Subject: Tender for drone drop racks, 200 a year

Our civil-protection agency buys centrally for the regional fire brigades. We need a drop rack with four release hooks, hung under a heavy-lift drone, to deliver water bags, extinguishing shells and supplies.

Each hook carries 25 kg, all four at once or any one alone, through 2.5 g manoeuvres. Loads are up to 250 mm across, hang on loops of 4 to 6 mm cord, must not touch each other, and may swing 15°. A load must leave within 1 s of the command. Nothing may open when power fails, yet crews must be able to free a load by hand without power. The pilot must see that each hook is locked. Drops are made from 1 to 100 m, so the rack must measure its height above ground. Some brigades will later add two hooks for small loads.

The drone's clamps grip two parallel rails that belong to the rack: 33 mm wide, 30 mm high, 165 mm between centres, with the last 60 mm of each end bare. There is 20 mm free above the rails. The rack may measure 540 x 520 mm in plan and 225 mm in height with hooks open, and weigh 11 kg empty. The drone supplies 48 V, 110 W and an arming signal.

The rack also carries our telemetry unit (95 x 115 x 30 mm, 1 kg, four M3 screws on 81 x 103 mm) and a guard plate over it.

It works outdoors from -20 to +50 °C, protected to IP54 (IEC 60529).

We aim at no more than €4,500 a rack. Bidders should have a general engineering shop with welding, sheet metal, machining, printing and assembly, and regular suppliers of castings, mouldings, profiles, heat treatment, coatings, springs, seals and electronics.

---

**What the loads ask**

1. **Design load.** 25 kg is 245 N at rest and 613 N at 2.5 g. The hook must stay locked at 613 N and release at 245 N.

2. **One side empty is the worst case.** The cords hang 195.5 mm from the rack's centreline and the rails lie at 82.5 mm. With one end of a cross beam loaded, the near joint carries 613 x 278/165 = 1,033 N and the far joint is pushed up. The joints must therefore enclose both beams; an open saddle would lift off.

**Getting 250 mm loads away from rails 165 mm apart**

3. **Two levels of beams.** Hooks fixed straight to the rails would hang 165 mm apart across the rack, and 250 mm loads would collide. Two cross beams, 65 mm below the rails, carry the hooks outside them. The beams take the full 540 x 520 mm of the plan, so the cords hang 540 - 2 x 60 - 43 = 377 mm apart along the rails and 391 mm across, and the smallest gap is 127 mm. Beams of 490 x 466 mm would leave 77 mm, and neighbours would touch once each had swung 38.5 mm. A welded one-level frame would be lower, but it needs a jig and straightening to hold the clamps' rail spacing. The height limit leaves room for the bolted frame.

4. **One section for all four beams.** The clamps fix 33 x 30 mm. The 6061-T6 extrusion has 2.5 mm walls and a 3 mm web. With 1,033 N at each hanger and the clamp's grip centred 51.5 mm further out, a rail bends under 53 N m. Through its 6.5 mm centre hole the section modulus is about 2,300 mm³, which gives 23 MPa. A cross beam sees more, 613 x 113 mm = 69 N m at its hanger, but has no such hole: 30 MPa at most. The alloy yields at 240 MPa or more, so strength leaves ample margin; the interface sets the size.

5. **Hangers.** Each is a milled block, 43 x 43 x 105 mm, with two crossed passages. It rests on the rail's top and carries the cross beam's underside. Its 5 mm top wall sees about 24 MPa (1,033 x 33.4/8 over 179 mm³). Dog-point set screws stand in holes of the beams and fix both spacings. The rails keep 60 mm bare at each end.

6. **Room for two more hooks.** Each cross beam has a third set of module holes at its middle, and the control box has six channels.

**Holding 613 N, yet letting go with a small motor**

7. **No magnet and no plain pin.** An electromagnet drops its load when power fails. A pin drawn from the loop rubs on the loop and in its own supports, so it would need 2 x 0.3 x 245 = 147 N; on a 10 mm servo horn that is 1.47 N m against 0.8 N m rated.

8. **Hook, pawl and cam.** The load sits 21.5 mm from the hook's pivot and the pawl holds the tip at 43.6 mm, so the latch carries 245 x 21.5/43.6 = 121 N. The latch force points nearly at the pawl's pivot. At rest the cam's lobe stands 0.3 mm under the pawl's upper finger. The pawl can turn 0.8°, but releases only at 4.8°. The gears carry no load.

9. **Motor.** Dry latch faces need 0.3 x 121 N x 36 mm = 1.3 N m at the pawl; I allow 1.5 N m with the spring. The cam presses 26.6 mm from the pawl's pivot with 56 N, 5.6 mm from its own axis. With friction that is about 0.4 N m, half the servo's rating. At 400°/s the latch is free after 136°, or 0.34 s.

10. **A jaw that sheds the cord.** The jaw is level from seat to tip. Once released, the load turns the hook until the cord meets the side of its throat in the shells; the jaw then slides on under it. The cord's push still turns the hook at any friction below 21.5/29 = 0.74. While the hook is shut, the throat, 10 mm high, keeps the cord on it.

11. **Hard pieces where they rub.** Hook, pawl, cam shaft and pivot pins are hardened 420 stainless; the bushes are bronze. At 613 N the hook's toe, 4.1 mm deep at its root, sees about 65 MPa; the hardened steel yields above 1,000 MPa. A 6 mm hardened pin stops the opening hook.

12. **Loading and hand release.** With the cam at 90° a hand can lift the pawl's tab or push the hook shut. A screwdriver slot in the cam shaft's end is meant to unlock it without power.

**Knowing that it is locked**

13. **Three signals.** One sealed switch reports the pawl home, another the hook shut, and the servo reports the cam's angle. A hook counts as secure only when all three agree.

14. **Permission to drop.** A servo supply is live only when controller and watchdog agree and either the drone's arming line is high or a loading button is held. Crews load disarmed.

**Power, rain and height**

15. **Supply.** Four stalled servos take 4 x 7.4 V x 2.4 A = 71 W, inside 110 W with converter losses. Each of three converters gives 5 A to two hooks. Six stalled servos would take 107 W before losses, so the controller never drives more than four at a time.

16. **Control box outside the near rail.** Between the rails it would take the telemetry unit's place and put the buttons out of reach. A hood sheds rain, and the hook sockets face down.

17. **Dry servo, wet latch.** The latch room needs an opening for the hook, so it drains. Gasket, O-ring and grommet seal the servo. Silicone gaskets and MoS2 grease suit the temperature range.

18. **Rangefinder at the centre.** It hangs 272 mm from every cord, so a 250 mm load at rest leaves 147 mm to its axis.

19. **Cables and tray.** A 4 mm cable runs to a plug on each module. Three of them pass through rings on the hangers' inner faces; the nearest runs straight to its module. The rings on the modules stay free. The hangers' outer faces carry none: a ring there would stand 21 mm out under the rail's bare end, where the drone's clamp grips. A folded tray between the rails holds the telemetry unit below their tops. Standoffs carry its guard, a plate of 104 x 186 mm in 2 mm glass laminate, as sheet metal could screen the unit's radio.

**Making 200 a year**

- Beams: one extrusion, sawn and drilled; the rails also get a milled notch. Cable rings: slices of a second profile.
- Hangers, clamp halves, hook shells, servo covers and control case: milled 6061-T6. Casting tools would be spread over few pieces, which works against the price. Milling asks for rounded pocket corners and few holdings.
- Hook and pawl: milled, hardened, bores ground. Cam shaft and pins: turned, hardened, ground.
- Tray and rangefinder bracket: laser-cut 5052, bent.
- Guard: routed from glass laminate by the maker of the circuit boards.
- Torsion springs: coiled from 1 mm 301 wire. Gaskets: cut from silicone sheet and sponge. Circuit boards: made and populated to our own layout.
- Bought: servos, switches, connectors, buttons, rangefinder, screws, O-rings and grommets.

**Assembly and service**

1. Screw the servo into its cover and the cover to the hook body from inside.
2. Lay in the wound springs, then fit cam, hook and pawl. Grease the latch, close the cheek and bolt on the clamp halves.
3. Fit boards and sockets in the box, plug the lid's leads and close it.
4. Fix the hangers on the near rail, pass the cross beams through, and add two modules.
5. Bolt on rangefinder and box while the far rail is not yet in the driver's way.
6. Add the far side, its modules, tray, guard and cables. Pull each hook to 615 N.

A servo is changed on the bench, with its module off the beam. That is the price of a cover without outside screws.

**Check against the brief**

- Plan and height: met at nominal size, 540 x 520 x 206 mm with hooks open, and 208 mm high as they swing, against 225 mm. The plan leaves nothing for sawing: before release the beams need minus tolerances only, and the hangers must move inward to match, so that 60 mm stay bare.
- Space above the rails: met, of 20 mm the box uses 12 mm and the guard 15 mm: 10 mm posts, a 2 mm plate and 3 mm screw heads.
- Clamp interface: met at nominal size, 33 x 30 mm at 165 mm, 60 mm bare; one end of each rail has a notch 13 mm deep.
- Mass: 9.9 kg budget against 11 kg; to be weighed.
- 25 kg at 2.5 g: rails, cross beams, hangers and the hook's toe hold by calculation. Pawl, shells, clamps and their bolts are not worked out here, so the whole path is to be tested by the 615 N pull. That leaves no margin: before delivery one rack must hold 1.5 x 613 = 920 N a hook, also with one side empty, as aircraft structures must.
- Loads apart: met at 250 mm while they hang still or swing together, and down to 127/(2 x sin 15°) = 245 mm below the jaw when neighbours swing 15° towards each other. Missed below that: a 25-litre bag 250 mm across is 510 mm long and would touch. The plan allows no longer beams, and nothing in the model keeps such loads apart. We ask the buyer whether loads that hang lower may touch. A round 25-litre bag, about 363 mm across, hangs 14 mm from its neighbour and touches it once they swing towards each other.
- Cord of 4 to 6 mm: met, 10 mm throat.
- Release within 1 s, and with 15° swing: latch free in 0.34 s; the cord's run-off is to be tested.
- Shut on power loss: met, as the locked cam stops the pawl at 0.8° and it lets go only at 4.8°. Release by hand without power: to be tested, since the screwdriver must turn the servo's gears back.
- Lock report: each hook's three signals reach the controller; showing them to the pilot through the drone's data link is to be tested.
- Height from 1 to 100 m: the rangefinder is rated to 100 m; the near end is to be tested.
- Two more hooks: seats and channels met. The tray ends 23 mm short of the added module's cable ring.
- Supply: met, with six hooks too, as the controller drives no more than four servos at a time.
- Telemetry unit and guard: met. Four M3 nuts in the tray sit on 81 x 103 mm. The guard covers the unit's 95 x 115 mm and lies 17 mm above it.
- IP54 and temperature: to be tested.
- Price: not costed; pieces, bought units and assembly must be added up against €4,500 before we bid. One beam section, four equal modules, a standard servo and no casting tools serve it.

Two weak spots remain. A long elastic sling can throw the hook at its stop harder than the pin is meant for, so slings must be short. A hook damaged this way could later drop a load: before delivery the longest sling has to be set, and the stop sized and tested for its throw. The latch also needs fresh grease at each service: dry, the tab takes about 48 N (1.5 N m over 31 mm).

A stop sized for that throw is not in the model yet: it still has the 6 mm pin.

design.py (build123d, millimetres) builds the pieces and their assembly, and ends with product, the parts list, where each made piece names the folder of its shop programs. Its other words: bodies: what moves as one, the first standing still; joins: how the copies of a body hold; joints: a tree, each at 0 in the pose drawn; stops: copies that meet at the end of a range; followers: pushed along until they touch; springs: their two ends; cables: drawn only; order: each copy with the way it comes from, and how far; show: about six seconds of the product at work; stands: false if it is held, hung or bolted down; mounted: what a wall, door or bench holds; pushed: stays until it is moved on; in_place: wound, tied or threaded where it sits; carries: the load of its use; yearly: how many are made in a year; spec: the ratings, loads, sizes and flows of such a product; drives: what moves each axis; tools: tool points with their payload. Part 1 of 3:

FILE: design.py
"""Four-hook drop rack for a heavy-lift multirotor: beams, hangers, control box and four servo-released hooks."""

import math

from build123d import *


# ---------------------------------------------------------------- threads and holes
PITCH = {2: 0.4, 2.5: 0.45, 3: 0.5, 4: 0.7}  # ISO 261 coarse
CLEAR = {2: 2.4, 2.5: 2.9, 3: 3.4, 4: 4.5}  # ISO 273 medium
CAP_SEAT = {2.5: (5, 2.6), 3: (6, 3.1)}  # counterbores for ISO 4762 heads
CSK_D = {2: 4.5, 2.5: 5.6}  # countersinks for ISO 10642 heads
CHANNEL_PITCH, FINE_PITCH = 1, 0.75  # M16 sockets; M10 buttons, vent and rangefinder socket
LEAD_IN, MOUTH = 0.4, 0.8  # chamfers on bores, and where a beam or a spring's tang enters
LOCK_T, WASHER_T = 1.8, 0.8  # wedge-lock washer pair, ISO 7089 M4

# ---------------------------------------------------------------- frame
TOP = 420  # top of the main beams above the bags' bottoms
MAIN_L, CROSS_L = 540, 520
MAIN_Y, CROSS_X, CROSS_DROP = 82.5, 188.5, 65
BEAM_W, BEAM_H, BEAM_R, BEAM_WALL, BEAM_WEB = 33, 30, 3, 2.5, 3
PORT_X, PORT_Y, PORT_D, PORT_WALL, PORT_GAP = 12.5, 11, 3.3, 2, 2  # screw ports at the M4 core size
NOTCH_L, NOTCH_W, NOTCH_Y = 13, 6.5, -5.3
LOCATOR_D = 6.5
BOX_BOLT_X = 33
SLEEVE_D, SLEEVE_HOLE, SLEEVE_L = 7, 7.2, BEAM_W - BEAM_WALL  # keeps a bolt from crushing the beam
MAIN_Z = TOP - BEAM_H / 2
CROSS_Z = MAIN_Z - CROSS_DROP

HANGER_W, HANGER_WALL, HANGER_R, HANGER_EDGE = 43, 5, 2.5, 0.8
HANGER_H = CROSS_DROP + BEAM_H + 2 * HANGER_WALL
PASSAGE_PLAY, PASSAGE_R = 0.4, 2.7
WINDOW_W, WINDOW_H, WINDOW_R, WINDOW_PITCH = 14, 11, 2.7, (20, 15)
WINDOW_Z, WINDOW_DEPTH = -33, 12  # the windows are pockets; the web between them takes the swing of the loads
SET_X, SET_L, RING_THREAD = 14, 6, 7.5
DOG_D, DOG_L, DOG_HOLE = 2.5, 1.25, 2.7  # ISO 4028 M4: the set screws' dogs stand in holes of the beams and fix both spacings

RING_PLATE = (32, 16, 4)
RING_AT, RING_D, RING_BORE, RING_L, RING_NECK, RING_EDGE = (-5, 12.3), 16.6, 13.4, 12, 7, 0.5
RING_LUG, RING_LUG_ANGLE, RING_SCREW_X = (3, 3), 140, 11

TRAY_T, TRAY_R = 2.5, 2.5
TRAY_X, TRAY_END, TRAY_FLOOR = (39, 116), 149.5, TOP - 37
TRAY_HALF, TRAY_WEB, TRAY_TONGUE = 94, MAIN_Y - BEAM_W / 2 - 0.3, 60
TRAY_RELIEF = (3, 57)
TRAY_BOLT_X = sum(TRAY_X) / 2
TRAY_HOLES = [(58.5, 6.5, 12), (129, 6.5, 7)]
TRAY_NUTS = [(x, y) for x in (53, 134) for y in (-51.5, 51.5)]
TRAY_POSTS = [(45, -79), (111.5, -86), (45, 81), (111.5, 74.5)]
GUARD, GUARD_X, GUARD_Z = (104, 186, 2), 91, TOP + 10  # on the tray's posts, over the telemetry unit
CLINCH_D = 4.2

# The laser rangefinder hangs under the rack's centre, 272 from each cord: a load of 25 l reaches 181. Its bracket hides behind the near beam.
FINDER, FINDER_SCREW_X = (40, 22, 22), 16
BRACKET_T, BRACKET_W, BRACKET_UP, BRACKET_DOWN, BRACKET_PAST = 3, 77, 8, 49, 8
BRACKET_REACH = MAIN_Y - BEAM_W / 2

# ---------------------------------------------------------------- hook module
# Flat pieces are drawn from the side: X inboard along the cross beam, Y up, Z across; the origin is on the beam's axis.
MODULE_Y = 193
CLAMP_L, CLAMP_HALF, CLAMP_TOP, CLAMP_BOTTOM, CLAMP_GAP, CLAMP_R = 86, 22, 20, -32, 0.6, 3
CLAMP_PLAY = 0.3  # the clamp slides onto the beam; the upper bolts then draw it in across its seam
CLAMP_SEAT = (BEAM_W + CLAMP_PLAY) / 2
CLAMP_WINDOW, CLAMP_WINDOW_PITCH, CLAMP_WINDOW_Y, CLAMP_WINDOW_R = (20.5, 19), 25.5, -3.5, 2.7
BOLT_X, BOLT_UPPER, BOLT_LOWER = 35.5, 2.5, -23.5
TOP_SCREW_X, TOP_SCREW_Z, TOP_SCREW_HOLE = 21, 6, CLEAR[4]

CASE_HALF, CASE_TOP, CASE_EDGE = 12, -BEAM_H / 2 - PASSAGE_PLAY, 0.8
THROAT_X, THROAT_Y, THROAT_BREAK = (-20, 15), (-100, -70), 0.3  # the throat's inner edges are broken for the cord
CASE_OUTLINE = [(-54, CASE_TOP, 1.5), (-54, -40, 1.5), (-49, -44, 2.2), (-49, -73, 3), (-40, -95, 4), (-16, -95, 4), (-9, -76, 3),
                (4, -76, 3), (11, -95, 4), (58, -95, 5), (58, CASE_TOP, 1.5)]
ROOM_HALF, ROOM_TOP = 5, -30
BAY_X, BAY_TOP = 29, -18  # a bay over the levers takes the harness's plug and its slack
ROOM_OUTLINE = [(-60, -42, 0), (-45, -42, 1), (-45, ROOM_TOP, 2.2), (-BAY_X, ROOM_TOP, 3), (-BAY_X, BAY_TOP, 4.2), (BAY_X, BAY_TOP, 4.2), (BAY_X, ROOM_TOP + 5, 3),
                (BAY_X + 6, ROOM_TOP, 3), (41, ROOM_TOP, 4.2), (41, -48, 3), (54, -58, 4.2), (54, -68, 2.2), (51, -71.5, 2), (51, -77, 2), (54, -80, 2.2),
                (54, -102, 0), (-60, -102, 0), (-60, -73, 0), (-39.5, -73, 3), (-39.5, -65.5, 2), (-45, -61.5, 2.2), (-45, -57, 0.5), (-60, -57, 0)]
POSTS, POST_D = [(-15, -77.5), (9, -75)], 6.8
CASE_SCREWS = POSTS + [(-43.5, -68.5), (54, -74.5), (-48, -24), (52, -24)]
DOWEL_AT, DOWEL_D, DOWEL_L, DOWEL_SEAT = (-42, BOLT_LOWER), 3, 10, 5.7
DOWEL_SLOT = (3.6, 3.03)  # the stop pin places the cheek; the dowel only keeps it from turning, in a slot that points at that pin
CASE_THREAD, SWITCH_THREAD, COVER_THREAD = 5, 5.5, 6.5

CAM_AT, PAWL_AT, HOOK_AT = (-2, -54), (-23, -54), (19, -57)
CAM_TURN, PAWL_TURN, HOOK_TURN = 160, 8.5, 70  # the cam turns to the right, onto the long end of the pawl's finger
PAWL_LIFT = 11.5  # with the cam at 90 degrees a hand on the tab turns the pawl this far
PAWL_HOLE, HOOK_HOLE, CAM_HOLE = 2.5, 5, 6.5
LEVER_T, PIN_D, PIN_L, PRESS, RUN = 8, 6, 17.6, 0.03, 0.08
PIN_PRESS = 0.012  # both faces are hardened and ground; the hub's hoop stress stays at 230 MPa
BUSH_D, BUSH_L, BUSH_FLANGE, BUSH_SEAT, BUSH_LEAD = 8, 4, (10, 0.85), 4.7, 0.3
SEAR_R, SEAR_LAP = 36, 5  # radius of the latch faces about the pawl's pivot and their overlap in degrees
FINGER_UP, FINGER_DOWN, FINGER_TOP = 9.3, -5.2, 13.8
# The jaw falls to the seat and is level from there to its tip, so a released load turns the hook and runs off; while it is shut, the shells keep the cord on it.
SEAT_X, JAW_TOP, JAW_BOTTOM, HOOK_BACK, HOOK_EDGE = -2.5, -86, -98, 8, 1
JAW_FALL, JAW_KNEE = 20, -1
SHANK_X = POSTS[1][0] + POST_D / 2 + 0.3  # the post stops the hook one degree past shut
TAIL_X, TAIL_W, TAIL_ARM = 24.5, 3, 12.5  # the tail's face presses the hook's switch so far above the pivot
SHOULDER, SHOULDER_ROOT = -120, 9  # the spring's tang bears on a face of the shank that points to the pivot
STOP_D, STOP_L, STOP_SEAT, STOP_ARM = 6, 20, 5.7, 18  # it takes the blow when the stretched cord throws the hook open


def turned(point, angle, about=(0, 0)):
    """A point given relative to a pivot, swung about it."""
    c, s = math.cos(math.radians(angle)), math.sin(math.radians(angle))
    return about[0] + c * point[0] - s * point[1], about[1] + s * point[0] + c * point[1]


def sear(along, about=(0, 0)):
    """A point of the latch face, so far from the middle of the overlap towards the claw's root."""
    return turned((-along, -SEAR_R * math.cos(math.radians(SEAR_LAP / 2))), -SEAR_LAP / 2, about)


SEAR_HALF = SEAR_R * math.sin(math.radians(SEAR_LAP / 2))
PAWL_OUTLINE = [(-33, 3, 1.2), (-33, -3, 1.2), (-8.5, -3, 3), (-8.5, -14, 5), (-11.5, -21, 5), (-11.5, -40.8, 4), (-3.8, -40.8, 1.5), (0, -37, 0.5), (*sear(-SEAR_HALF), 0.3),
                (*sear(4), 1.6), (-5.5, -22, 5), (0, -10.2, 4), (28, -10.2, 2), (28, FINGER_DOWN, 0.5), (10.5, FINGER_DOWN, 3), (10.5, FINGER_UP, 3), (24, FINGER_UP, 0.5),
                (24, FINGER_TOP, 1), (-1, FINGER_TOP, 6), (-10, 3, 5)]  # about its pivot
TAIL_TOP = HOOK_AT[1] + TAIL_ARM + 2
HOOK_OUTLINE = [(HOOK_AT[0] + HOOK_BACK, -53, 5), (TAIL_X, -49, 3), (TAIL_X, TAIL_TOP, 1.2), (TAIL_X - TAIL_W, TAIL_TOP, 1.5), (19.5, -48.5, 3), (11, -51, 5), (11, -60, 5),
                (*turned((SHOULDER_ROOT, 0), SHOULDER, HOOK_AT), 2.2), (SHANK_X, HOOK_AT[1] + (SHANK_X - HOOK_AT[0]) * math.tan(math.radians(SHOULDER)), 1.5),
                (SHANK_X, JAW_TOP + (SHANK_X - JAW_KNEE) * math.tan(math.radians(JAW_FALL)), 3), (JAW_KNEE, JAW_TOP, 6),
                (-25, JAW_TOP, 1.5), (-26, JAW_TOP - 2, 1.5), (*sear(SEAR_HALF, PAWL_AT), 0), (*sear(-4.5, PAWL_AT), 2.2), (-9, JAW_BOTTOM, 8), (0, JAW_BOTTOM, 10), (13.5, -91, 10),
                (HOOK_AT[0] + HOOK_BACK, -77, 5)]
STOP_AT = turned((HOOK_BACK + STOP_D / 2, -STOP_ARM), HOOK_TURN, HOOK_AT)

CAM_BASE, CAM_NOSE, CAM_THROW, CAM_ROOT = 5, 3, 6, 0.5
CAM_BORE, CAM_PLAY, CAM_BACK, CAM_SLOT = 10, 0.1, -10.9, (1.2, 1.5)
SEAL_GROOVE, SEAL_Z = (8.4, 1.4), -6.5  # for an O-ring 8 x 1
SPLINE_TEETH, SPLINE_D, SPLINE_ROOT, SPLINE_PLAY, SPLINE_DEPTH, SPLINE_HOLE = 25, 5.9, 5.4, 0.1, 3.4, 4.4  # 25T servo spline

SPRING_WIRE, SPRING_R, SPRING_TURNS, SPRING_PITCH, SPRING_PRELOAD = 1, 7, 3.25, 1.15, 90
SPRING_LEG, SPRING_NECK, SPRING_BEND, SPRING_TANG, SPRING_Z = 11, 7, 2, 3, -9.7
GROOVE_R, GROOVE_FLOOR, TANG_HOLE = (6, 9), SPRING_Z - SPRING_WIRE / 2, 2
FAN_W, PARK = 6.4, 3  # the spring is laid in wound: its neck parks on the fan's end wall, so many degrees beyond the lever's stop
TANG_AT, LEG_ANGLE = (SPRING_NECK + SPRING_BEND, SPRING_R), 360 * (SPRING_TURNS % 1)
TANG_ANGLE, TANG_ARM = math.degrees(math.atan2(TANG_AT[1], TANG_AT[0])), math.hypot(*TANG_AT)
PAWL_SPRING_ANGLE, HOOK_SPRING_ANGLE = 27, SHOULDER - TANG_ANGLE - math.degrees(SPRING_WIRE / 2 / TANG_ARM)
PAWL_TANG = turned((TANG_ARM, (SPRING_WIRE - TANG_HOLE) / 2), PAWL_SPRING_ANGLE + TANG_ANGLE)  # the tang bears on this hole's side

SWITCH_X, SWITCH_Y, SWITCH_Z, SWITCH_HOLES = (-11, 2.2), (1, 7.5), (-3, 2.3), [(-8.5, 4.3), (-3.5, 4.3)]  # about the plunger's tip
PLUNGER_D, PLUNGER_TRAVEL = 2, 0.8  # it trips half way
# Pawl home, and hook shut: this one trips at 1.8 degrees of the hook, and the claw can't come home beside the toe under 4.8.
SWITCHES = [Location((CAM_AT[0] - 2, PAWL_AT[1] + FINGER_TOP)), Location((TAIL_X, HOOK_AT[1] + TAIL_ARM), -90)]
WIRE_AT, WIRE_HOLE, WIRE_D = (7, -40.5), 7, 0.9  # the servo's plug passes this hole; a slit grommet then seals each wire
SERVO_WIRES = [(*turned((1.2, 0), 120 * k), WIRE_D) for k in range(3)]
GROMMET_SEAT = (WIRE_HOLE + 2.2, 1)
HARNESS_PLUG, HARNESS_AT = (24, 8.4, 6.4), (0, -23.5)  # mated, on the bay's floor
SERVO_PLUG, SERVO_PLUG_Z = (18, 6, 3.2), -32  # mated, on the wall of the cover's pocket

COVER, COVER_Y, COVER_END, COVER_R, COVER_EDGE, COVER_FLOOR = (78, 34), -51, -52.5, 2.5, 2, 2
GASKET_T, GASKET_GAP = 1, 0.8
GASKET_BITE = (GASKET_T - GASKET_GAP) / 2
COVER_FACE, COVER_LIP = -CASE_HALF - GASKET_GAP, 1  # the gasket's seat, and the lip round it that stops on the hook body
COVER_SCREWS = [(-35, -38.5), (-35, -63.5), (35, -38.5)]  # all clear of levers and switches
SERVO, SERVO_X, SERVO_TOP, SERVO_BOSS = (40, 20, 37), CAM_AT[0] + 10, -13, (12.8, 1.8)  # standard servo
SERVO_TAB, SERVO_LEDGE = (54, 18.5, 2.5), -23
SERVO_SCREWS = [(SERVO_X + x, CAM_AT[1] + y) for x in (-24, 24) for y in (-5, 5)]  # standard servo, 48 x 10
SERVO_ROOM, TAB_ROOM, PILOT = (42, 28), (56, 22), (13, 1)
COVER_POCKET_X, COVER_POCKET = -26.5, (10, 17)
BOOT, BOOT_Z = (4, 5, 4), -44.5  # the servo's lead leaves the short end by the shaft
LEAD_SLOT, LEAD_FLOOR = 6, -47.3  # the boot goes down this slot, between the tab's screws
WIRE_WAY_AT, WIRE_WAY = (-16.5, -48.5), (26, 23)  # over the tab

SOCKET_X, SOCKET_Y, SOCKET_Z = (17, 25, 38), (-44, -34), (22, 34, 42)
SOCKET_SCREWS = [(20, -39), (26, -39)]
PIGTAIL_AT, PIGTAIL_HOLE, PIGTAIL_R, PIGTAIL_BREAK = (33.5, -39), (7.4, 9.4), 1.6, 0.4  # the socket's own plug passes this opening in the cheek
PLUG, PLUG_AT = (25, 8, 8.5), (-38.5, 29)

CORD_D, CORD_HALF, CORD_NECK = 4, 7, 3.5
BAG_TOP, BAG_NECK, BAG_FALL, BAG_PLEATS = -160, 8, 80, 14
BAG_WALL = 0.7
BAG_ROWS = [(0, 1, 9, 6), (15, 4, 26, 16), (35, 7, 45, 30), (60, 8, 64, 47), (90, 8, 83, 65), (120, 8, 98, 76), (145, 8, 106, 70), (163, 8, 109, 53),
            (174, 8, 109, 31), (180, 8, 109, 3)]  # depth, lean, half length, half width

# ---------------------------------------------------------------- control box
# Drawn from the front: X to the right, Y up, Z out from the back face.
BOX_W, BOX_H, BOX_D, BOX_Z, BOX_R = 181, 101, 43.5, TOP - 38.5, 1
BOX_PAD = (90, 24, 5)
BOX_WALL, BOX_FLOOR, BOX_CORNER = 6, 4, 4.2
HOOD_T, HOOD_R, HOOD_CORNER = 2, 8, 3.2
LID_T, LID_FACE, LID_PLAY = 3, 29, 0.3
SILL = LID_FACE + 1.5  # the bottom wall stands a little proud of the lid
LID_BACK = LID_FACE - LID_T
SPONGE_T, SPONGE_GAP = 2, 1.3  # the lid's gasket, free and squeezed
BOX_RIM = LID_BACK - SPONGE_GAP
LID_SCREW_X, LID_SCREW_Y, LID_BOSS = 55, (-30.5, 42.5), 9
LID_SCREWS = [(s * LID_SCREW_X, y) for y in LID_SCREW_Y for s in (-1, 1)]
SPACER = (5.5, 4)
SPACER_SEAT = (SPACER[0] + 0.1, SPACER[1] - SPONGE_GAP)  # a second spacer behind the lid limits the squeeze
MOUNT_THREAD, LID_THREAD, BOARD_THREAD = 11.5, 6.5, 4.1
MOUNTS, MOUNT_BOSS = [(s * BOX_BOLT_X, MAIN_Z - BOX_Z) for s in (-1, 1)], (10, 15)
CHANNEL_X, CHANNEL_Z, CHANNEL_D = [28 * (k - 2.5) for k in range(6)], 15, 16  # M16 x 1 sockets
BUTTON_Y, BUTTON_Z, BUTTON_D = (-11.5, 13.5, 38.5), 18.5, 10  # M10 x 0.75
FINDER_SOCKET_AT, FINDER_SOCKET_D, FINDER_PLUG_L = (-28, -36), 10, 26  # M10 x 0.75
RING_FLUTES = 12
LEDS = [(x, -28.5) for x in CHANNEL_X] + [(s * 75, y) for s in (-1, 1) for y in (-1.5, 21)] + [(-32, 22), (-16, -7)]
PIPE_D = 3
VENT_AT, VENT_D = (-40.5, 5.5), 10  # M10 x 0.75
PADS, USB_AT = [(-30, 36.5), (26.5, -12.5)], (-15.5, -17)
USB_SLOT, USB_SCREW_X, USB_FLANGE, USB_COLLAR = (9.4, 3.6), 7.5, (21, 7, 5), 3.4  # Type-C panel socket
PAD, PAD_LOCK_X, PAD_SCREW, PAD_HOLE = (32, 14, 6), 9.3, (13, 4.6), 2.2
PAD_THREAD = 4  # blind, so that a plug's lock screw can't reach the head of the socket's screw under the pad
PAD_SLOT = (13, 7, 2.2)  # a Type-C plug's overmould, 12.35 x 6.5 at most, goes down it to the lid
POWER_AT, POWER, POWER_WALL, POWER_CORNER = (25, 25), (53, 35, 12), 3, 3
EAR_X, EAR_Y, EAR_D, EAR_T = 33, (5.5, -3.5), 10, 5
PIN_HOLE_AT, PIN_HOLE = (11, -15.7), (1.5, 2)
INLET_AT, INLET, INLET_SCREW, INLET_LUG, INLET_T = (1, -6), (28, 15, 13), (19, 8.5), (11, 2), 5.5
INLET_COLLAR = (0.6, 4)
FEED_AT, FEED_D, FEED_WIRES = (23, 19), 12, [(2.5, 0, 1.6), (-2.5, 0, 1.6), (0, 3, 1)]  # opening for plus, minus and pilot

BOARD_T, BOARD_BOSS, BOARD_HOLE = 1.6, 7, 2.7
MAIN_BOARD_Z, MAIN_BOARD_X, MAIN_BOARD_Y = 16.5, 78, (-33, 35)
MAIN_BOARD_SCREWS = [(s * 69, y) for s in (-1, 1) for y in (-15, 30)]
POWER_BOARD_Z, POWER_BOARD_X, POWER_BOARD_Y = 6.5, 62, (-25, 17)
POWER_BOARD_SCREWS = [(s * 46, y) for s in (-1, 1) for y in (-17, 9)]
HEAT_PAD, HEAT_PAD_Y = (80, 30, 3), 1  # a gap filler of Shore 00 30, under the converters
CONVERTER_PITCH, POWER_LINK_Y = 27, sum(POWER_BOARD_Y) / 2
OUTPUT_X = [CONVERTER_PITCH / 2 * (k - 2.5) for k in range(6)]
POWER_TAB = (40, 36)  # left and upper edge of the tab that carries the fuse and the supply's pigtail
INPUT_AT, INPUT_PITCH, INPUT_HOLE, INPUT_NOTCH = (51, 32), 4.8, 1.6, (13, 8)  # the pigtail comes up through a notch in the main board
SUPPLY_PLUG, SUPPLY_AT = (20, 10.2, 5.2), (41, 9)  # XT30 pair on the lid's back
# Sockets on the main board, one for each lead. Those at the sides stand back from the edge, with 20 free between their mouths and the buttons.
SIGNAL_X, PORT_PLUG_X, ARM_PLUG_X = (-33.5, -22.5, -5.5, 5.5, 22.5, 33.5), (-10, 18, 4), 31
SIDE_PLUG_X, BUTTON_PLUG_Y, LINK_Y, FINDER_PLUG_AT = 61, (-7, 1.5, 10), 20.5, (-43, -14)

UP = (Align.CENTER, Align.CENTER, Align.MIN)
DOWN = (Align.CENTER, Align.CENTER, Align.MAX)


# ---------------------------------------------------------------- sketches and features
def at(z, points=((0, 0),)):
    return [(x, y, z) for x, y in points]


def under(z, points=((0, 0),)):
    """Places on a face that looks down."""
    return [Location((x, y, z), (180, 0, 0)) for x, y in points]


def bore(d, depth):
    Cylinder(d / 2, depth, align=DOWN, mode=Mode.SUBTRACT)


def lead_in(d, size=LEAD_IN):
    Cone(d / 2, d / 2 + size, size, align=DOWN, mode=Mode.SUBTRACT)


def tapped(d, depth):
    """A blind thread, drilled two pitches deeper."""
    bore(d, depth)
    bore(d - PITCH[d], depth + 2 * PITCH[d])


def countersunk(d, depth):
    bore(CLEAR[d], depth)
    lead_in(CLEAR[d], (CSK_D[d] - CLEAR[d]) / 2)


def counterbored(d, depth):
    bore(CLEAR[d], depth)
    bore(*CAP_SEAT[d])


def outline(corners, origin=(0, 0)):
    """A sketch through corners (x, y, radius)."""
    points = [(x - origin[0], y - origin[1]) for x, y, _ in corners]
    area = sum(a[0] * b[1] - a[1] * b[0] for a, b in zip(points, points[1:] + points[:1]))
    with BuildSketch() as sketch:
        Polygon(*(points if area > 0 else points[::-1]), align=None)
        for point, (_, _, radius) in zip(points, corners):
            if radius:
                fillet(sketch.vertices().sort_by_distance((*point, 0))[0], radius)
    return sketch.sketch


def beam_section():
    with BuildSketch() as section:
        RectangleRounded(BEAM_W, BEAM_H, BEAM_R)
        Rectangle(BEAM_W - 2 * BEAM_WALL, BEAM_H - 2 * BEAM_WALL, mode=Mode.SUBTRACT)
        Rectangle(BEAM_WEB, BEAM_H - BEAM_WALL)
        with GridLocations(2 * PORT_X, 2 * PORT_Y, 2, 2):
            Circle(PORT_D / 2 + PORT_WALL)
            Circle(PORT_D / 2, mode=Mode.SUBTRACT)
        for sx, sy in ((1, 1), (1, -1), (-1, 1), (-1, -1)):
            with Locations(Location((sx * PORT_X, sy * PORT_Y), math.degrees(math.atan2(-sy, -sx)))):
                Rectangle(PORT_D + PORT_WALL, PORT_GAP, align=(Align.MIN, Align.CENTER), mode=Mode.SUBTRACT)
    return section.sketch


def ring_section():
    with BuildSketch() as section:
        with Locations((0, RING_PLATE[2] / 2)):
            RectangleRounded(RING_PLATE[0], RING_PLATE[2], 0.5)
        with Locations((RING_AT[0], RING_PLATE[2])):
            Rectangle(RING_NECK, RING_PLATE[2])
        with Locations(Location(RING_AT, RING_LUG_ANGLE)):
            Circle(RING_D / 2)
            RectangleRounded(RING_D / 2 + RING_LUG[0], RING_LUG[1], 0.8, align=(Align.MIN, Align.CENTER))
            Circle(RING_BORE / 2, mode=Mode.SUBTRACT)
    return section.sketch


def spline_points(play=0):
    radii = ((SPLINE_D + play) / 2, (SPLINE_ROOT + play) / 2)
    return [turned((radii[k % 2], 0), 180 * k / SPLINE_TEETH) for k in range(2 * SPLINE_TEETH)]


# ---------------------------------------------------------------- frame
MAIN_DOGS = [Location((s * CROSS_X + t * SET_X, side * BEAM_W / 2, 0), (-90 * side, 0, 0)) for side in (-1, 1) for s in (-1, 1) for t in (-1, 1)]
CROSS_DOGS = [Location((side * BEAM_W / 2, s * MAIN_Y + t * SET_X, 0), (0, 90 * side, 0)) for side in (-1, 1) for s in (-1, 1) for t in (-1, 1)]


def make_main_beam():
    with BuildPart() as beam:
        extrude(Plane.YZ * beam_section(), MAIN_L / 2, both=True)
        with BuildSketch():
            with Locations((-MAIN_L / 2, NOTCH_Y)):
                SlotOverall(2 * NOTCH_L, NOTCH_W)
            Circle(LOCATOR_D / 2)
            with Locations((TRAY_BOLT_X, 0)):
                Circle(CLEAR[4] / 2)
        extrude(amount=BEAM_H, both=True, mode=Mode.SUBTRACT)
        with Locations(Plane.XZ.offset(BEAM_W / 2)), GridLocations(2 * BOX_BOLT_X, 0, 2, 1):
            bore(CLEAR[4], BEAM_W)
            bore(SLEEVE_HOLE, SLEEVE_L - 2 * BEAM_WALL)
        with Locations(MAIN_DOGS):
            bore(DOG_HOLE, BEAM_WALL + 1)
    return beam.part


def make_beam_sleeve():
    with BuildPart() as sleeve:
        Cylinder(SLEEVE_D / 2, SLEEVE_L, align=UP)
        Hole(CLEAR[4] / 2)
    return sleeve.part


SEATS = (-MODULE_Y, 0, MODULE_Y)
SEAT_BOLTS = [y + s * BOLT_X for y in SEATS for s in (-1, 1)]
SEAT_SCREWS = [(t * TOP_SCREW_Z, y + s * TOP_SCREW_X) for y in SEATS for s in (-1, 1) for t in (-1, 1)]


def make_cross_beam():
    with BuildPart() as beam:
        extrude(Plane.XZ * beam_section(), CROSS_L / 2, both=True)
        with Locations(Plane.YZ.offset(BEAM_W / 2)), Locations([(y, BOLT_UPPER) for y in SEAT_BOLTS]):
            bore(CLEAR[4], BEAM_W)
        with Locations(at(BEAM_H / 2, SEAT_SCREWS)):
            bore(TOP_SCREW_HOLE, BEAM_WALL + 1)
        with Locations(CROSS_DOGS):
            bore(DOG_HOLE, BEAM_WALL + 1)
    return beam.part


def make_hanger():
    """Its origin is on the main beam's axis. It hangs on the main beam's top and carries the cross beam's underside."""
    with BuildPart() as hanger:
        with BuildSketch(Plane.YZ):
            with Locations((0, -CROSS_DROP / 2)):
                RectangleRounded(HANGER_W, HANGER_H, HANGER_R)
        extrude(amount=HANGER_W / 2, both=True)
        chamfer(hanger.edges().group_by(Axis.X)[0] + hanger.edges().group_by(Axis.X)[-1], HANGER_EDGE)
        with BuildSketch(Plane.YZ):
            with Locations((0, -PASSAGE_PLAY / 2)):
                RectangleRounded(BEAM_W + PASSAGE_PLAY, BEAM_H + PASSAGE_PLAY, PASSAGE_R)
        extrude(amount=HANGER_W, both=True, mode=Mode.SUBTRACT)
        with BuildSketch(*(Plane(face) for face in HANGER_FACES[::2])):
            with Locations((0, WINDOW_Z)), GridLocations(*WINDOW_PITCH, 2, 2):
                RectangleRounded(WINDOW_W, WINDOW_H, WINDOW_R)
        extrude(amount=-WINDOW_DEPTH, mode=Mode.SUBTRACT)
        with BuildSketch(Plane.XZ):
            with Locations((0, PASSAGE_PLAY / 2 - CROSS_DROP)):
                RectangleRounded(BEAM_W + PASSAGE_PLAY, BEAM_H + PASSAGE_PLAY, PASSAGE_R)
        extrude(amount=HANGER_W, both=True, mode=Mode.SUBTRACT)
        flanks = [face for axis in (Axis.X, Axis.Y) for k in (0, -1) for face in hanger.faces().filter_by(axis).group_by(axis)[k]]
        chamfer([edge for face in flanks for edge in max(face.inner_wires(), key=lambda wire: wire.length).edges()], MOUTH)
        with Locations(HANGER_SETS):
            bore(4, HANGER_WALL + 3)
        with Locations([face * Pos(0, WINDOW_Z) for face in HANGER_FACES[::2]]):
            tapped(2.5, RING_THREAD)
    return hanger.part


HANGER_FACES = [Rot(0, 0, a) * Plane.YZ.offset(HANGER_W / 2).location for a in (0, 90, 180, 270)]
HANGER_SETS = [face * Pos(s * SET_X, -CROSS_DROP * (k % 2 == 0)) for k, face in enumerate(HANGER_FACES) for s in (-1, 1)]


RING_MOUTHS = [Location((RING_AT[0], s * RING_L / 2, RING_AT[1]), (-90 * s, 0, 0)) for s in (-1, 1)]


def make_cable_ring():
    with BuildPart() as ring:
        extrude(Plane.XZ * ring_section(), RING_PLATE[1] / 2, both=True)
        with BuildSketch(Plane.XY.offset(RING_PLATE[2])):
            with GridLocations(0, RING_L + RING_PLATE[1], 1, 2):
                Rectangle(2 * RING_PLATE[0], RING_PLATE[1])
        extrude(amount=2 * RING_D, mode=Mode.SUBTRACT)
        with Locations(RING_MOUTHS):
            lead_in(RING_BORE, RING_EDGE)
        with Locations((RING_SCREW_X, 0, RING_PLATE[2])):
            counterbored(2.5, RING_PLATE[2])
    return ring.part


def tray_tongue():
    """The floor runs on past the bends, with a relief at each."""
    end = TRAY_X[1] + TRAY_RELIEF[0]
    half = [(TRAY_X[1] - 1, TRAY_RELIEF[1], 0), (end, TRAY_RELIEF[1], 1), (end, TRAY_TONGUE, 1), (TRAY_END, TRAY_TONGUE, 2)]
    return outline(half + [(x, -y, r) for x, y, r in reversed(half)])


def make_tray():
    """Its origin is on the plane of the main beams' tops."""
    floor, web = TRAY_FLOOR - TOP, TRAY_WEB - TRAY_T
    half = [(TRAY_HALF, 0, 0), (TRAY_HALF, TRAY_T, 0), (web, TRAY_T, TRAY_R + TRAY_T), (web, floor, TRAY_R)]
    below = [(TRAY_WEB, floor - TRAY_T, TRAY_R + TRAY_T), (TRAY_WEB, 0, TRAY_R)]
    mirrored = lambda corners: [(-y, z, r) for y, z, r in reversed(corners)]
    with BuildPart() as tray:
        extrude(Plane.YZ.offset(TRAY_X[0]) * outline(half + mirrored(half) + mirrored(below) + below), TRAY_X[1] - TRAY_X[0])
        extrude(Plane.XY.offset(floor - TRAY_T) * tray_tongue(), TRAY_T)
        for x, y, d in TRAY_HOLES:
            with Locations((x, y, floor)):
                bore(d, TRAY_T)
        with Locations(at(floor, TRAY_NUTS) + at(TRAY_T, TRAY_POSTS)):
            bore(CLINCH_D, TRAY_T)
        with Locations((TRAY_BOLT_X, 0, TRAY_T)), GridLocations(0, 2 * MAIN_Y, 1, 2):
            bore(CLEAR[4], TRAY_T)
    return tray.part


def make_guard():
    """Its origin is on the plane of the posts' ends."""
    with BuildPart() as guard:
        with BuildSketch():
            with Locations((GUARD_X, 0)):
                RectangleRounded(*GUARD[:2], 4)
        extrude(amount=GUARD[2])
        with Locations(at(GUARD[2], TRAY_POSTS)):
            bore(CLEAR[3], GUARD[2])
    return guard.part


FINDER_SCREWS = [(s * FINDER_SCREW_X, 0) for s in (-1, 1)]


def make_finder_bracket():
    """Its origin is on the near beam's inner face, between the box's bolts."""
    t, shelf, end = BRACKET_T, BRACKET_T - BRACKET_DOWN, BRACKET_REACH + BRACKET_PAST
    with BuildPart() as bracket:
        section = outline([(0, BRACKET_UP, 0), (0, -BRACKET_DOWN, 2 * t), (end, -BRACKET_DOWN, 0), (end, shelf, 0), (t, shelf, t), (t, BRACKET_UP, 0)])
        extrude(Plane.YZ * section, BRACKET_W / 2, both=True)
        with Locations(Plane.XZ), GridLocations(2 * BOX_BOLT_X, 0, 2, 1):
            bore(CLEAR[4], t)
        with Locations((0, BRACKET_REACH, shelf)), Locations(FINDER_SCREWS):
            bore(CLEAR[3], t)
    return bracket.part


def make_rangefinder():
    """It hangs by its back, on z = 0, and looks down."""
    with BuildPart() as finder:
        with BuildSketch():
            RectangleRounded(*FINDER[:2], 4)
        extrude(amount=-FINDER[2])
        with Locations(FINDER_SCREWS):
            bore(3, 8)
        with Locations(under(-FINDER[2], [(-5.5, 0), (5.5, 0)])):
            bore(9, 1)
    return finder.part


# ---------------------------------------------------------------- hook module
def make_clamp_half():
    inner, beam = CLAMP_GAP / 2, CLAMP_SEAT
    with BuildPart() as clamp:
        section = outline([(inner, CLAMP_TOP, 0), (CLAMP_HALF, CLAMP_TOP, CLAMP_R), (CLAMP_HALF, CLAMP_BOTTOM, 0), (CASE_HALF, CLAMP_BOTTOM, 0), (CASE_HALF, CASE_TOP, 0),
                           (beam, CASE_TOP, 0), (beam, BEAM_H / 2, 0), (inner, BEAM_H / 2, 0)])
        extrude(Plane(origin=(0, 0, 0), x_dir=(0, 0, 1), z_dir=(-1, 0, 0)) * section, CLAMP_L / 2, both=True)
        ends = clamp.edges().group_by(Axis.X)[0] + clamp.edges().group_by(Axis.X)[-1]
        chamfer(ends.filter_by_position(Axis.Y, CASE_TOP - 1, BEAM_H / 2 + 1).filter_by_position(Axis.Z, inner + 1, beam + 1), MOUTH)
        with BuildSketch(Plane.XY.offset(beam)):
            with Locations((0, CLAMP_WINDOW_Y)), GridLocations(CLAMP_WINDOW_PITCH, 0, 2, 1):
                RectangleRounded(*CLAMP_WINDOW, CLAMP_WINDOW_R)
        extrude(amount=CLAMP_HALF, mode=Mode.SUBTRACT)
        with Locations(at(CLAMP_HALF, UPPER_BOLTS + LOWER_BOLTS)):
            bore(CLEAR[4], CLAMP_HALF)
        with Locations(TOP_SCREWS):
            bore(4, CLAMP_TOP - BEAM_H / 2)
        with Locations(Location((0, CLAMP_TOP, RING_SCREW_X), (-90, 0, 0))):
            bore(2.5, CLAMP_TOP - BEAM_H / 2)
    return clamp.part


UPPER_BOLTS, LOWER_BOLTS = [[(s * BOLT_X, y) for s in (-1, 1)] for y in (BOLT_UPPER, BOLT_LOWER)]
TOP_SCREWS = [Location((s * TOP_SCREW_X, CLAMP_TOP, TOP_SCREW_Z), (-90, 0, 0)) for s in (-1, 1)]
SWITCH_SCREWS = [tuple((place * Pos(x, y)).position)[:2] for place in SWITCHES for x, y in SWITCH_HOLES]
SPRINGS = [Location(PAWL_AT, PAWL_SPRING_ANGLE), Location(HOOK_AT, HOOK_SPRING_ANGLE)]
SWINGS = [(-PAWL_LIFT, 0), (0, HOOK_TURN)]


def room(switch_pads=False):
    """The space between the shells in which the levers move."""
    with BuildSketch() as sketch:
        add(outline(ROOM_OUTLINE))
        with Locations(POSTS):
            Circle(POST_D / 2, mode=Mode.SUBTRACT)
        if switch_pads:
            with Locations(SWITCHES), Locations((sum(SWITCH_X) / 2, sum(SWITCH_Y) / 2)):
                RectangleRounded(SWITCH_X[1] - SWITCH_X[0] - 1, SWITCH_Y[1] - SWITCH_Y[0] - 1, 2, mode=Mode.SUBTRACT)
    return sketch.sketch


def spring_pocket(low, high):
    """A groove for the coil, a channel for the fixed leg, and a fan in which the neck swings with its lever, from low to high degrees."""
    width, outside, parked = GROOVE_R[1] - GROOVE_R[0], SPRING_R + SPRING_WIRE / 2, high + PARK
    end = turned((SPRING_NECK + 1, outside - FAN_W / 2), parked)
    with BuildSketch() as pocket:
        Circle(GROOVE_R[1])
        with Locations(Rot(Z=LEG_ANGLE)), Locations((-SPRING_LEG / 2, outside - width / 2)):
            SlotCenterToCenter(SPRING_LEG + 1, width)
        with Locations(Rot(Z=parked)), Locations(((SPRING_NECK + 1) / 2, outside - FAN_W / 2)):
            SlotCenterToCenter(SPRING_NECK + 1, FAN_W)
        SlotArc(Edge.make_three_point_arc(end, turned(end, (low - high) / 2), turned(end, low - high)), FAN_W)
        Circle(GROOVE_R[0], mode=Mode.SUBTRACT)
    return pocket.sketch


def spring_pockets():
    return [face for place, swing in zip(SPRINGS, SWINGS) for face in (place * spring_pocket(*swing)).faces()]


def pigtail_opening():
    with BuildSketch() as opening:
        with Locations(PIGTAIL_AT):
            RectangleRounded(*PIGTAIL_HOLE, PIGTAIL_R)
    return opening.sketch


DOWEL_SLOT_ANGLE = math.degrees(math.atan2(STOP_AT[1] - DOWEL_AT[1], STOP_AT[0] - DOWEL_AT[0]))


def dowel_slot():
    with BuildSketch() as slot:
        with Locations(DOWEL_AT):
            SlotOverall(*DOWEL_SLOT, rotation=DOWEL_SLOT_ANGLE)
    return slot.sketch


def make_hook_body():
    """The shell on the servo's side."""
    with BuildPart() as body:
        extrude(outline(CASE_OUTLINE), -CASE_HALF)
        chamfer(body.edges().group_by(Axis.Z)[0], CASE_EDGE)
        extrude(room(), SWITCH_Z[0], mode=Mode.SUBTRACT)
        extrude(room(switch_pads=True), -ROOM_HALF, mode=Mode.SUBTRACT)
        for face in spring_pockets():
            extrude(face, -GROOVE_FLOOR, dir=(0, 0, -1), mode=Mode.SUBTRACT)
        with Locations(at(-ROOM_HALF, [PAWL_AT, HOOK_AT])):
            bore(BUSH_D, BUSH_SEAT)
            lead_in(BUSH_D)
        with Locations(at(-ROOM_HALF, [CAM_AT])):
            bore(CAM_BORE, CASE_HALF)
            lead_in(CAM_BORE)
        with Locations(under(-CASE_HALF, [CAM_AT])):
            bore(*PILOT)
        with Locations(at(-ROOM_HALF, [STOP_AT])):
            bore(STOP_D, STOP_SEAT)
            lead_in(STOP_D)
        with Locations(DOWEL_AT):
            bore(DOWEL_D, DOWEL_SEAT)
            lead_in(DOWEL_D)
        with Locations(at(-ROOM_HALF, [WIRE_AT])):
            bore(WIRE_HOLE, CASE_HALF)
            bore(*GROMMET_SEAT)
        with Locations(at(-ROOM_HALF, COVER_SCREWS)):
            counterbored(3, CASE_HALF)
        with Locations(at(SWITCH_Z[0], SWITCH_SCREWS)):
            tapped(2, SWITCH_THREAD)
        with Locations(CASE_SCREWS):
            tapped(2.5, CASE_THREAD)
        with Locations(LOWER_BOLTS):
            bore(CLEAR[4], CASE_HALF)
    return body.part


def make_hook_cheek():
    """The shell on the socket's side."""
    with BuildPart() as cheek:
        extrude(outline(CASE_OUTLINE), CASE_HALF)
        chamfer(cheek.edges().group_by(Axis.Z)[-1], CASE_EDGE)
        extrude(room(), ROOM_HALF, mode=Mode.SUBTRACT)
        for point, d in ((PAWL_AT, PAWL_HOLE), (HOOK_AT, HOOK_HOLE), (CAM_AT, CAM_HOLE)):
            with Locations(under(ROOM_HALF, [point])):
                bore(BUSH_D, BUSH_SEAT)
                lead_in(BUSH_D)
                bore(d, CASE_HALF)
        with Locations(under(ROOM_HALF, [STOP_AT])):
            bore(STOP_D, STOP_SEAT)
            lead_in(STOP_D)
        extrude(dowel_slot(), DOWEL_SEAT, mode=Mode.SUBTRACT)
        chamfer(cheek.edges(Select.LAST).filter_by_position(Axis.Z, 0, 0), LEAD_IN)
        extrude(pigtail_opening(), CASE_HALF, mode=Mode.SUBTRACT)
        chamfer(cheek.edges(Select.LAST).filter_by_position(Axis.Z, ROOM_HALF, ROOM_HALF), PIGTAIL_BREAK)
        with Locations(under(ROOM_HALF, SOCKET_SCREWS)):
            counterbored(2.5, CASE_HALF)
        with Locations(at(CASE_HALF, CASE_SCREWS)):
            countersunk(2.5, CASE_HALF)
        with Locations(at(CASE_HALF, LOWER_BOLTS)):
            bore(CLEAR[4], CASE_HALF)
    return cheek.part


def lever(corners, origin, edge=0):
    with BuildPart() as part:
        extrude(Pos(Z=-LEVER_T / 2) * outline(corners, origin), LEVER_T)
        if edge:
            fillet(part.edges().group_by(Axis.Z)[0] + part.edges().group_by(Axis.Z)[-1], edge)
        with Locations(at(LEVER_T / 2)):
            bore(PIN_D, LEVER_T)
            lead_in(PIN_D)
    return part.part


def make_hook():
    """Its edges are rounded for the cord. The latch faces and the cam get waterproof MoS2 grease, at assembly and at each service: the tab then frees 25 kg with 25 N."""
    return lever(HOOK_OUTLINE, HOOK_AT, HOOK_EDGE)


def make_pawl():
    with BuildPart() as pawl:
        add(lever(PAWL_OUTLINE, (0, 0)))
        with Locations(under(-LEVER_T / 2, [PAWL_TANG])):
            bore(TANG_HOLE, LEVER_T)
            lead_in(TANG_HOLE, MOUTH)
    return pawl.part


PIN_PROFILE = [((PIN_D - RUN) / 2 - LEAD_IN, PIN_L / 2), ((PIN_D - RUN) / 2, PIN_L / 2 - LEAD_IN), ((PIN_D - RUN) / 2, LEVER_T / 2 - 0.2), ((PIN_D + PIN_PRESS) / 2, LEVER_T / 2 - 0.6)]


def make_pivot_pin():
    """Tight in its lever, running in both bushes."""
    with BuildPart() as pin:
        with BuildSketch(Plane.XZ):
            Polygon((0, -PIN_L / 2), *[(r, -z) for r, z in PIN_PROFILE], *PIN_PROFILE[::-1], (0, PIN_L / 2), align=None)
        revolve(axis=Axis.Z)
    return pin.part


def make_bush():
    """The flange lies on z = 0, the body below it."""
    with BuildPart() as bush:
        Cylinder((BUSH_D + PRESS) / 2, BUSH_L, align=DOWN)
        chamfer(bush.edges().group_by(Axis.Z)[0], LEAD_IN)
        Cylinder(BUSH_FLANGE[0] / 2, BUSH_FLANGE[1], align=UP)
        with Locations(at(BUSH_FLANGE[1])):
            bore(PIN_D, 2 * BUSH_L)
            lead_in(PIN_D, BUSH_LEAD)
    return bush.part


CAM_Z = (0.1 - ROOM_HALF, LEVER_T / 2)


def make_cam_shaft():
    flank = math.degrees(math.asin((CAM_BASE - CAM_NOSE) / CAM_THROW))
    with BuildPart() as cam:
        with BuildSketch(Plane.XY.offset(CAM_Z[0])):
            Circle(CAM_BASE)
            with Locations((0, CAM_THROW)):
                Circle(CAM_NOSE)
            Polygon(turned((CAM_BASE, 0), flank), turned((CAM_NOSE, 0), flank, (0, CAM_THROW)), turned((-CAM_NOSE, 0), -flank, (0, CAM_THROW)), turned((-CAM_BASE, 0), -flank), align=None)
        extrude(amount=CAM_Z[1] - CAM_Z[0])
        with Locations(at(CAM_BACK)):
            Cylinder((CAM_BORE - CAM_PLAY) / 2, CAM_Z[0] - CAM_BACK, align=UP)
        Cylinder((PIN_D - RUN) / 2, CASE_HALF, align=UP)
        fillet(cam.faces().filter_by(Plane.XY).sort_by(Axis.Z)[-2].inner_wires()[0].edges(), CAM_ROOT)
        chamfer(cam.edges().group_by(Axis.Z)[0] + cam.edges().group_by(Axis.Z)[-1], LEAD_IN)
        with BuildSketch(Plane.XY.offset(SEAL_Z)):
            Circle(CAM_BORE)
            Circle(SEAL_GROOVE[0] / 2, mode=Mode.SUBTRACT)
        extrude(amount=SEAL_GROOVE[1] / 2, both=True, mode=Mode.SUBTRACT)
        with Locations(under(CAM_BACK)):
            bore(SPLINE_ROOT, SPLINE_HOLE)
        with BuildSketch(Plane.XY.offset(CAM_BACK)):
            Polygon(*spline_points(SPLINE_PLAY), align=None)
        extrude(amount=SPLINE_DEPTH, mode=Mode.SUBTRACT)
        with Locations(at(CASE_HALF)):
            Box(CAM_SLOT[0], 2 * PIN_D, CAM_SLOT[1], align=DOWN, mode=Mode.SUBTRACT)  # a screwdriver unlocks it here
    return cam.part


def make_torsion_spring():
    rise = SPRING_TURNS * SPRING_PITCH
    with BuildPart() as spring:
        with BuildSketch(Plane.XZ):
            with Locations((SPRING_R, rise / 2)):
                SlotCenterToCenter(rise, SPRING_WIRE, rotation=90)
        revolve(axis=Axis.Z)
        with BuildSketch(Plane.YZ.rotated((0, 0, LEG_ANGLE)).offset(-1)):
            with Locations((SPRING_R, 0)):
                Circle(SPRING_WIRE / 2 - 0.01)
        extrude(amount=1 - SPRING_LEG)
        with BuildLine() as tang:
            FilletPolyline((1, SPRING_R, rise), (*TANG_AT, rise), (*TANG_AT, rise + SPRING_BEND + SPRING_TANG), radius=SPRING_BEND)
        with BuildSketch(Plane.YZ.offset(1)):
            with Locations((SPRING_R, rise)):
                Circle(SPRING_WIRE / 2 - 0.01)
        sweep(path=tang.line)
    return spring.part


def cover_opening(with_tabs):
    """The pockets for the servo and its plug, without or with the ledges for its tabs and the wires' way over them."""
    with BuildSketch() as opening:
        with Locations((SERVO_X, COVER_Y)):
            RectangleRounded(*SERVO_ROOM, BOX_CORNER)
        with Locations((COVER_POCKET_X, COVER_Y)):
            RectangleRounded(*COVER_POCKET, BOX_CORNER)
        if with_tabs:
            with Locations((SERVO_X, CAM_AT[1])):
                RectangleRounded(*TAB_ROOM, 2.2)
            with Locations(WIRE_WAY_AT):
                RectangleRounded(*WIRE_WAY, BOX_CORNER)
    return opening.sketch


LEAD_SLOT_ENDS = [(COVER_POCKET_X + 1, CAM_AT[1]), (SERVO_X - SERVO[0] / 2 + LEAD_SLOT / 2, CAM_AT[1])]


def gasket_seat(play=0):
    with BuildSketch() as seat:
        with Locations((0, COVER_Y)):
            RectangleRounded(*(size - 2 * (COVER_LIP + play) for size in COVER), 2.2)
    return seat.sketch


def make_servo_cover():
    """It is screwed on from inside the hook body; a module is taken off the beam whole and opened on the bench."""
    with BuildPart() as cover:
        with BuildSketch(Plane.XY.offset(COVER_END)):
            with Locations((0, COVER_Y)):
                RectangleRounded(*COVER, COVER_R)
        extrude(amount=-CASE_HALF - COVER_END)
        chamfer(cover.edges().group_by(Axis.Z)[0], COVER_EDGE)
        extrude(Pos(Z=COVER_FACE) * gasket_seat(), GASKET_GAP, mode=Mode.SUBTRACT)
        extrude(Pos(Z=COVER_END + COVER_FLOOR) * cover_opening(False), -COVER_END, mode=Mode.SUBTRACT)
        extrude(Pos(Z=SERVO_LEDGE) * cover_opening(True), -SERVO_LEDGE, mode=Mode.SUBTRACT)
        with BuildSketch(Plane.XY.offset(LEAD_FLOOR)):
            SlotArc(Edge.make_line(*LEAD_SLOT_ENDS), LEAD_SLOT)
        extrude(amount=-LEAD_FLOOR, mode=Mode.SUBTRACT)
        with Locations(at(SERVO_LEDGE, SERVO_SCREWS)):
            tapped(2.5, COVER_THREAD)
        with Locations(at(COVER_FACE, COVER_SCREWS)):
            tapped(3, COVER_THREAD)
    return cover.part


def make_cover_gasket():
    with BuildPart() as gasket:
        with BuildSketch():
            add(gasket_seat(play=0.2))
            add(cover_opening(True), mode=Mode.SUBTRACT)
            with Locations(COVER_SCREWS):
                Circle(CLEAR[3] / 2, mode=Mode.SUBTRACT)
        extrude(amount=GASKET_T)
    return gasket.part

def make_servo_case():
    with BuildPart() as case:
        with BuildSketch(Plane.XY.offset(SERVO_TOP)):
            with Locations((SERVO_X, CAM_AT[1])):
                RectangleRounded(*SERVO[:2], 1.5)
        extrude(amount=-SERVO[2])
        with BuildSketch(Plane.XY.offset(SERVO_LEDGE)):
            with Locations((SERVO_X, CAM_AT[1])):
                RectangleRounded(*SERVO_TAB[:2], 1.5)
            with Locations(SERVO_SCREWS):
                Circle(CLEAR[3] / 2, mode=Mode.SUBTRACT)
        extrude(amount=SERVO_TAB[2])
        with Locations((SERVO_X - SERVO[0] / 2, CAM_AT[1], BOOT_Z)):
            Box(*BOOT, align=(Align.MAX, Align.CENTER, Align.CENTER))
        with Locations(at(SERVO_TOP + SERVO_BOSS[1], [CAM_AT])):
            Cylinder(SERVO_BOSS[0] / 2, SERVO_BOSS[1], align=DOWN)
            bore(PIN_D + RUN, 8)
    return case.part


def make_servo_output():
    with BuildPart() as output:
        with Locations(at(SERVO_TOP + SERVO_BOSS[1])):
            Cylinder(PIN_D / 2, 8, align=DOWN)
        with BuildSketch(Plane.XY.offset(SERVO_TOP + SERVO_BOSS[1])):
            Polygon(*spline_points(), align=None)
        extrude(amount=SPLINE_DEPTH + 0.2)
    return output.part


def make_switch_body():
    with BuildPart() as switch:
        with BuildSketch(Plane.XY.offset(SWITCH_Z[0])):
            with Locations((sum(SWITCH_X) / 2, sum(SWITCH_Y) / 2)):
                RectangleRounded(SWITCH_X[1] - SWITCH_X[0], SWITCH_Y[1] - SWITCH_Y[0], 0.5)
            with Locations(SWITCH_HOLES):
                Circle(1.1, mode=Mode.SUBTRACT)
        extrude(amount=SWITCH_Z[1] - SWITCH_Z[0])
        with Locations(Plane.XZ):
            bore(PLUNGER_D + 0.1, 5.3)
    return switch.part


def make_switch_plunger():
    with BuildPart() as plunger:
        with Locations(Plane.XZ):
            Cylinder(PLUNGER_D / 2, 5, align=DOWN)
        fillet(plunger.edges().filter_by(GeomType.CIRCLE).sort_by(Axis.Y)[0], 0.8)
    return plunger.part


def grommet_for(hole, wall, squeeze, bores):
    """Its flange lies on z = 0."""
    with BuildPart() as grommet:
        Cylinder(hole / 2 + squeeze, wall, align=DOWN)
        Cylinder(hole / 2 + 1, 1, align=UP)
        for x, y, d in bores:
            with Locations((x, y)):
                Hole(d / 2)
    return grommet.part


def make_grommet():
    return grommet_for(WIRE_HOLE, CASE_HALF - ROOM_HALF - GROMMET_SEAT[1], 0.4, SERVO_WIRES)


def make_feed_grommet():
    return grommet_for(FEED_D, LID_T, 0.5, FEED_WIRES)


def inline_nose(size, tight=0):
    """The keyed section by which the halves of an in-line connector mate."""
    y, z = size[1] / 2 - 0.7 + tight, size[2] / 2 - 0.7 + tight
    return Plane.YZ * outline([(-y, -z, 0), (y, -z, 0), (y, z - 0.8, 0), (y - 0.8, z, 0), (-y, z, 0)], (0, -size[2] / 2))


def make_inline_socket(size):
    """It lies on z = 0 and opens toward -X; size is that of the mated pair."""
    with BuildPart() as socket:
        Box(size[0] / 2, *size[1:], align=(Align.MIN, Align.CENTER, Align.MIN))
        extrude(inline_nose(size), size[0] / 4 + 0.5, dir=(1, 0, 0), mode=Mode.SUBTRACT)
    return socket.part


def make_inline_plug(size):
    with BuildPart() as plug:
        with Locations((0, 0, size[2] / 2)):
            Box(size[0] / 2, size[1] - 0.4, size[2] - 0.4, align=(Align.MAX, Align.CENTER, Align.CENTER))
        extrude(inline_nose(size, PRESS), size[0] / 4, dir=(1, 0, 0))
    return plug.part


def make_o_ring():
    with BuildPart() as ring:
        Torus(4.5, 0.5)
    return ring.part


def make_module_socket():
    with BuildPart() as socket:
        height = SOCKET_Y[1] - SOCKET_Y[0]
        with Locations((SOCKET_X[0], SOCKET_Y[1], CASE_HALF)):
            corner = (Align.MIN, Align.MAX, Align.MIN)
            Box(SOCKET_X[2] - SOCKET_X[0], height, SOCKET_Z[0] - CASE_HALF, align=corner)
            Box(SOCKET_X[1] - SOCKET_X[0], height - 1, SOCKET_Z[1] - CASE_HALF, align=corner)
        with BuildSketch(Plane.YZ.offset(SOCKET_X[0])):
            with Locations((SOCKET_Y[1] - 2, (SOCKET_Z[0] + SOCKET_Z[2]) / 2)):
                SlotOverall(SOCKET_Z[2] - SOCKET_Z[0], 4, rotation=90)
        extrude(amount=2.5)
        with Locations(Location((SOCKET_X[0], PLUG_AT[0] - 1, SOCKET_Z[0] + 3), (0, -90, 0))):
            Cylinder(2.3, 2.5, align=UP)
        with BuildSketch(Plane.YZ.offset(SOCKET_X[1])):
            with Locations(PLUG_AT):
                RectangleRounded(PLUG[1] - 2, PLUG[2] - 2, 1)
        extrude(amount=-6, mode=Mode.SUBTRACT)
        with Locations(under(CASE_HALF, SOCKET_SCREWS)):
            bore(2.5, 7)
    return socket.part


def make_module_plug():
    with BuildPart() as plug:
        with BuildSketch(Plane.YZ.offset(SOCKET_X[1])):
            with Locations(PLUG_AT):
                RectangleRounded(*PLUG[1:], 1.5)
        extrude(amount=PLUG[0])
        with BuildSketch(Plane.YZ.offset(SOCKET_X[1])):
            with Locations(PLUG_AT):
                RectangleRounded(PLUG[1] - 2 + 2 * PRESS, PLUG[2] - 2 + 2 * PRESS, 1)  # over its sealing ribs
        extrude(amount=-5.5)
    return plug.part


def make_cord():
    """Its origin is on the jaw's seat; the loop lies across the jaw."""
    top, neck = CORD_D / 2, BAG_TOP - JAW_TOP
    half = [(CORD_NECK, neck - BAG_NECK), (CORD_NECK, neck + 3), (CORD_HALF, -22), (CORD_HALF, top)]
    with BuildPart() as cord:
        with BuildLine(Plane.XZ) as path:
            FilletPolyline(*half, *[(-x, z) for x, z in reversed(half)], radius=CORD_HALF - LEVER_T / 2)
        with BuildSketch(Plane.XY.offset(half[0][1])):
            with Locations((CORD_NECK, 0)):
                Circle(CORD_D / 2)
        sweep(path=path.line)
    return cord.part


def bag_shape(inset=0):
    """Gathered in pleats at the neck, flat at the bottom seam."""
    height, count = BAG_ROWS[-1][0], 4 * BAG_PLEATS
    with BuildPart() as shape:
        for depth, lean, a, b in BAG_ROWS:
            flat, pleat = (depth / height) ** 2.5, 0.045 * max(0, 1 - (depth / 145) ** 2)
            turns = [2 * math.pi * k / count for k in range(count)]
            swell = [1 + pleat * (math.cos(BAG_PLEATS * t) - 0.5) for t in turns]
            with BuildSketch(Plane.XY.offset(inset * flat - depth)):
                with BuildLine():
                    Spline(*[(lean + (a - inset) * s * math.cos(t), (b - inset) * s * math.sin(t) * (1 - 0.7 * flat * (1 - abs(math.sin(t))))) for t, s in zip(turns, swell)], periodic=True)
                make_face()
        loft()
        if inset:
            split(bisect_by=Plane.XY.offset(-BAG_NECK - 1), keep=Keep.BOTTOM)
    return shape.part


def make_bag():
    with BuildPart() as bag:
        add(bag_shape())
        add(bag_shape(BAG_WALL), mode=Mode.SUBTRACT)
        with GridLocations(2 * CORD_NECK, 0, 2, 1):
            bore(CORD_D, BAG_NECK)
    return bag.part


# ---------------------------------------------------------------- control box
def box_opening():
    """The room inside the walls, with ribs and bosses for the lid's screws."""
    x, y, rib = BOX_W / 2 - BOX_WALL, BOX_H / 2 - BOX_WALL, LID_BOSS / 2
    low, high, r = LID_SCREW_Y[0] + rib, LID_SCREW_Y[1] - rib - 0.5, BOX_CORNER
    half = [(LID_SCREW_X - rib, -y, r), (LID_SCREW_X - rib, low, rib - 0.5), (LID_SCREW_X + rib, low, rib - 0.5), (LID_SCREW_X + rib, -y, r), (x, -y, r), (x, y, r),
            (LID_SCREW_X + rib + 3, y, r), (LID_SCREW_X + rib - 0.5, high, 3), (LID_SCREW_X - rib + 0.5, high, 3), (LID_SCREW_X - rib - 3, y, r)]
    return outline(half + [(-px, py, pr) for px, py, pr in reversed(half)])


def hood_room():
    """The space under the rain hood, open below."""
    x, top = BOX_W / 2 - HOOD_T, BOX_H / 2 - HOOD_T
    return outline([(-x, -BOX_H, 0), (x, -BOX_H, 0), (x, top, HOOD_CORNER), (-x, top, HOOD_CORNER)])


def lid_outline(play=LID_PLAY):
    """Without play: the lid's recess between hood and sill."""
    with BuildSketch() as sketch:
        RectangleRounded(BOX_W - 2 * (HOOD_T + play), BOX_H - 2 * (HOOD_T + play), HOOD_CORNER)
    return sketch.sketch


CHANNELS = [Location((x, -BOX_H / 2, CHANNEL_Z), (90, 0, 0)) for x in CHANNEL_X]
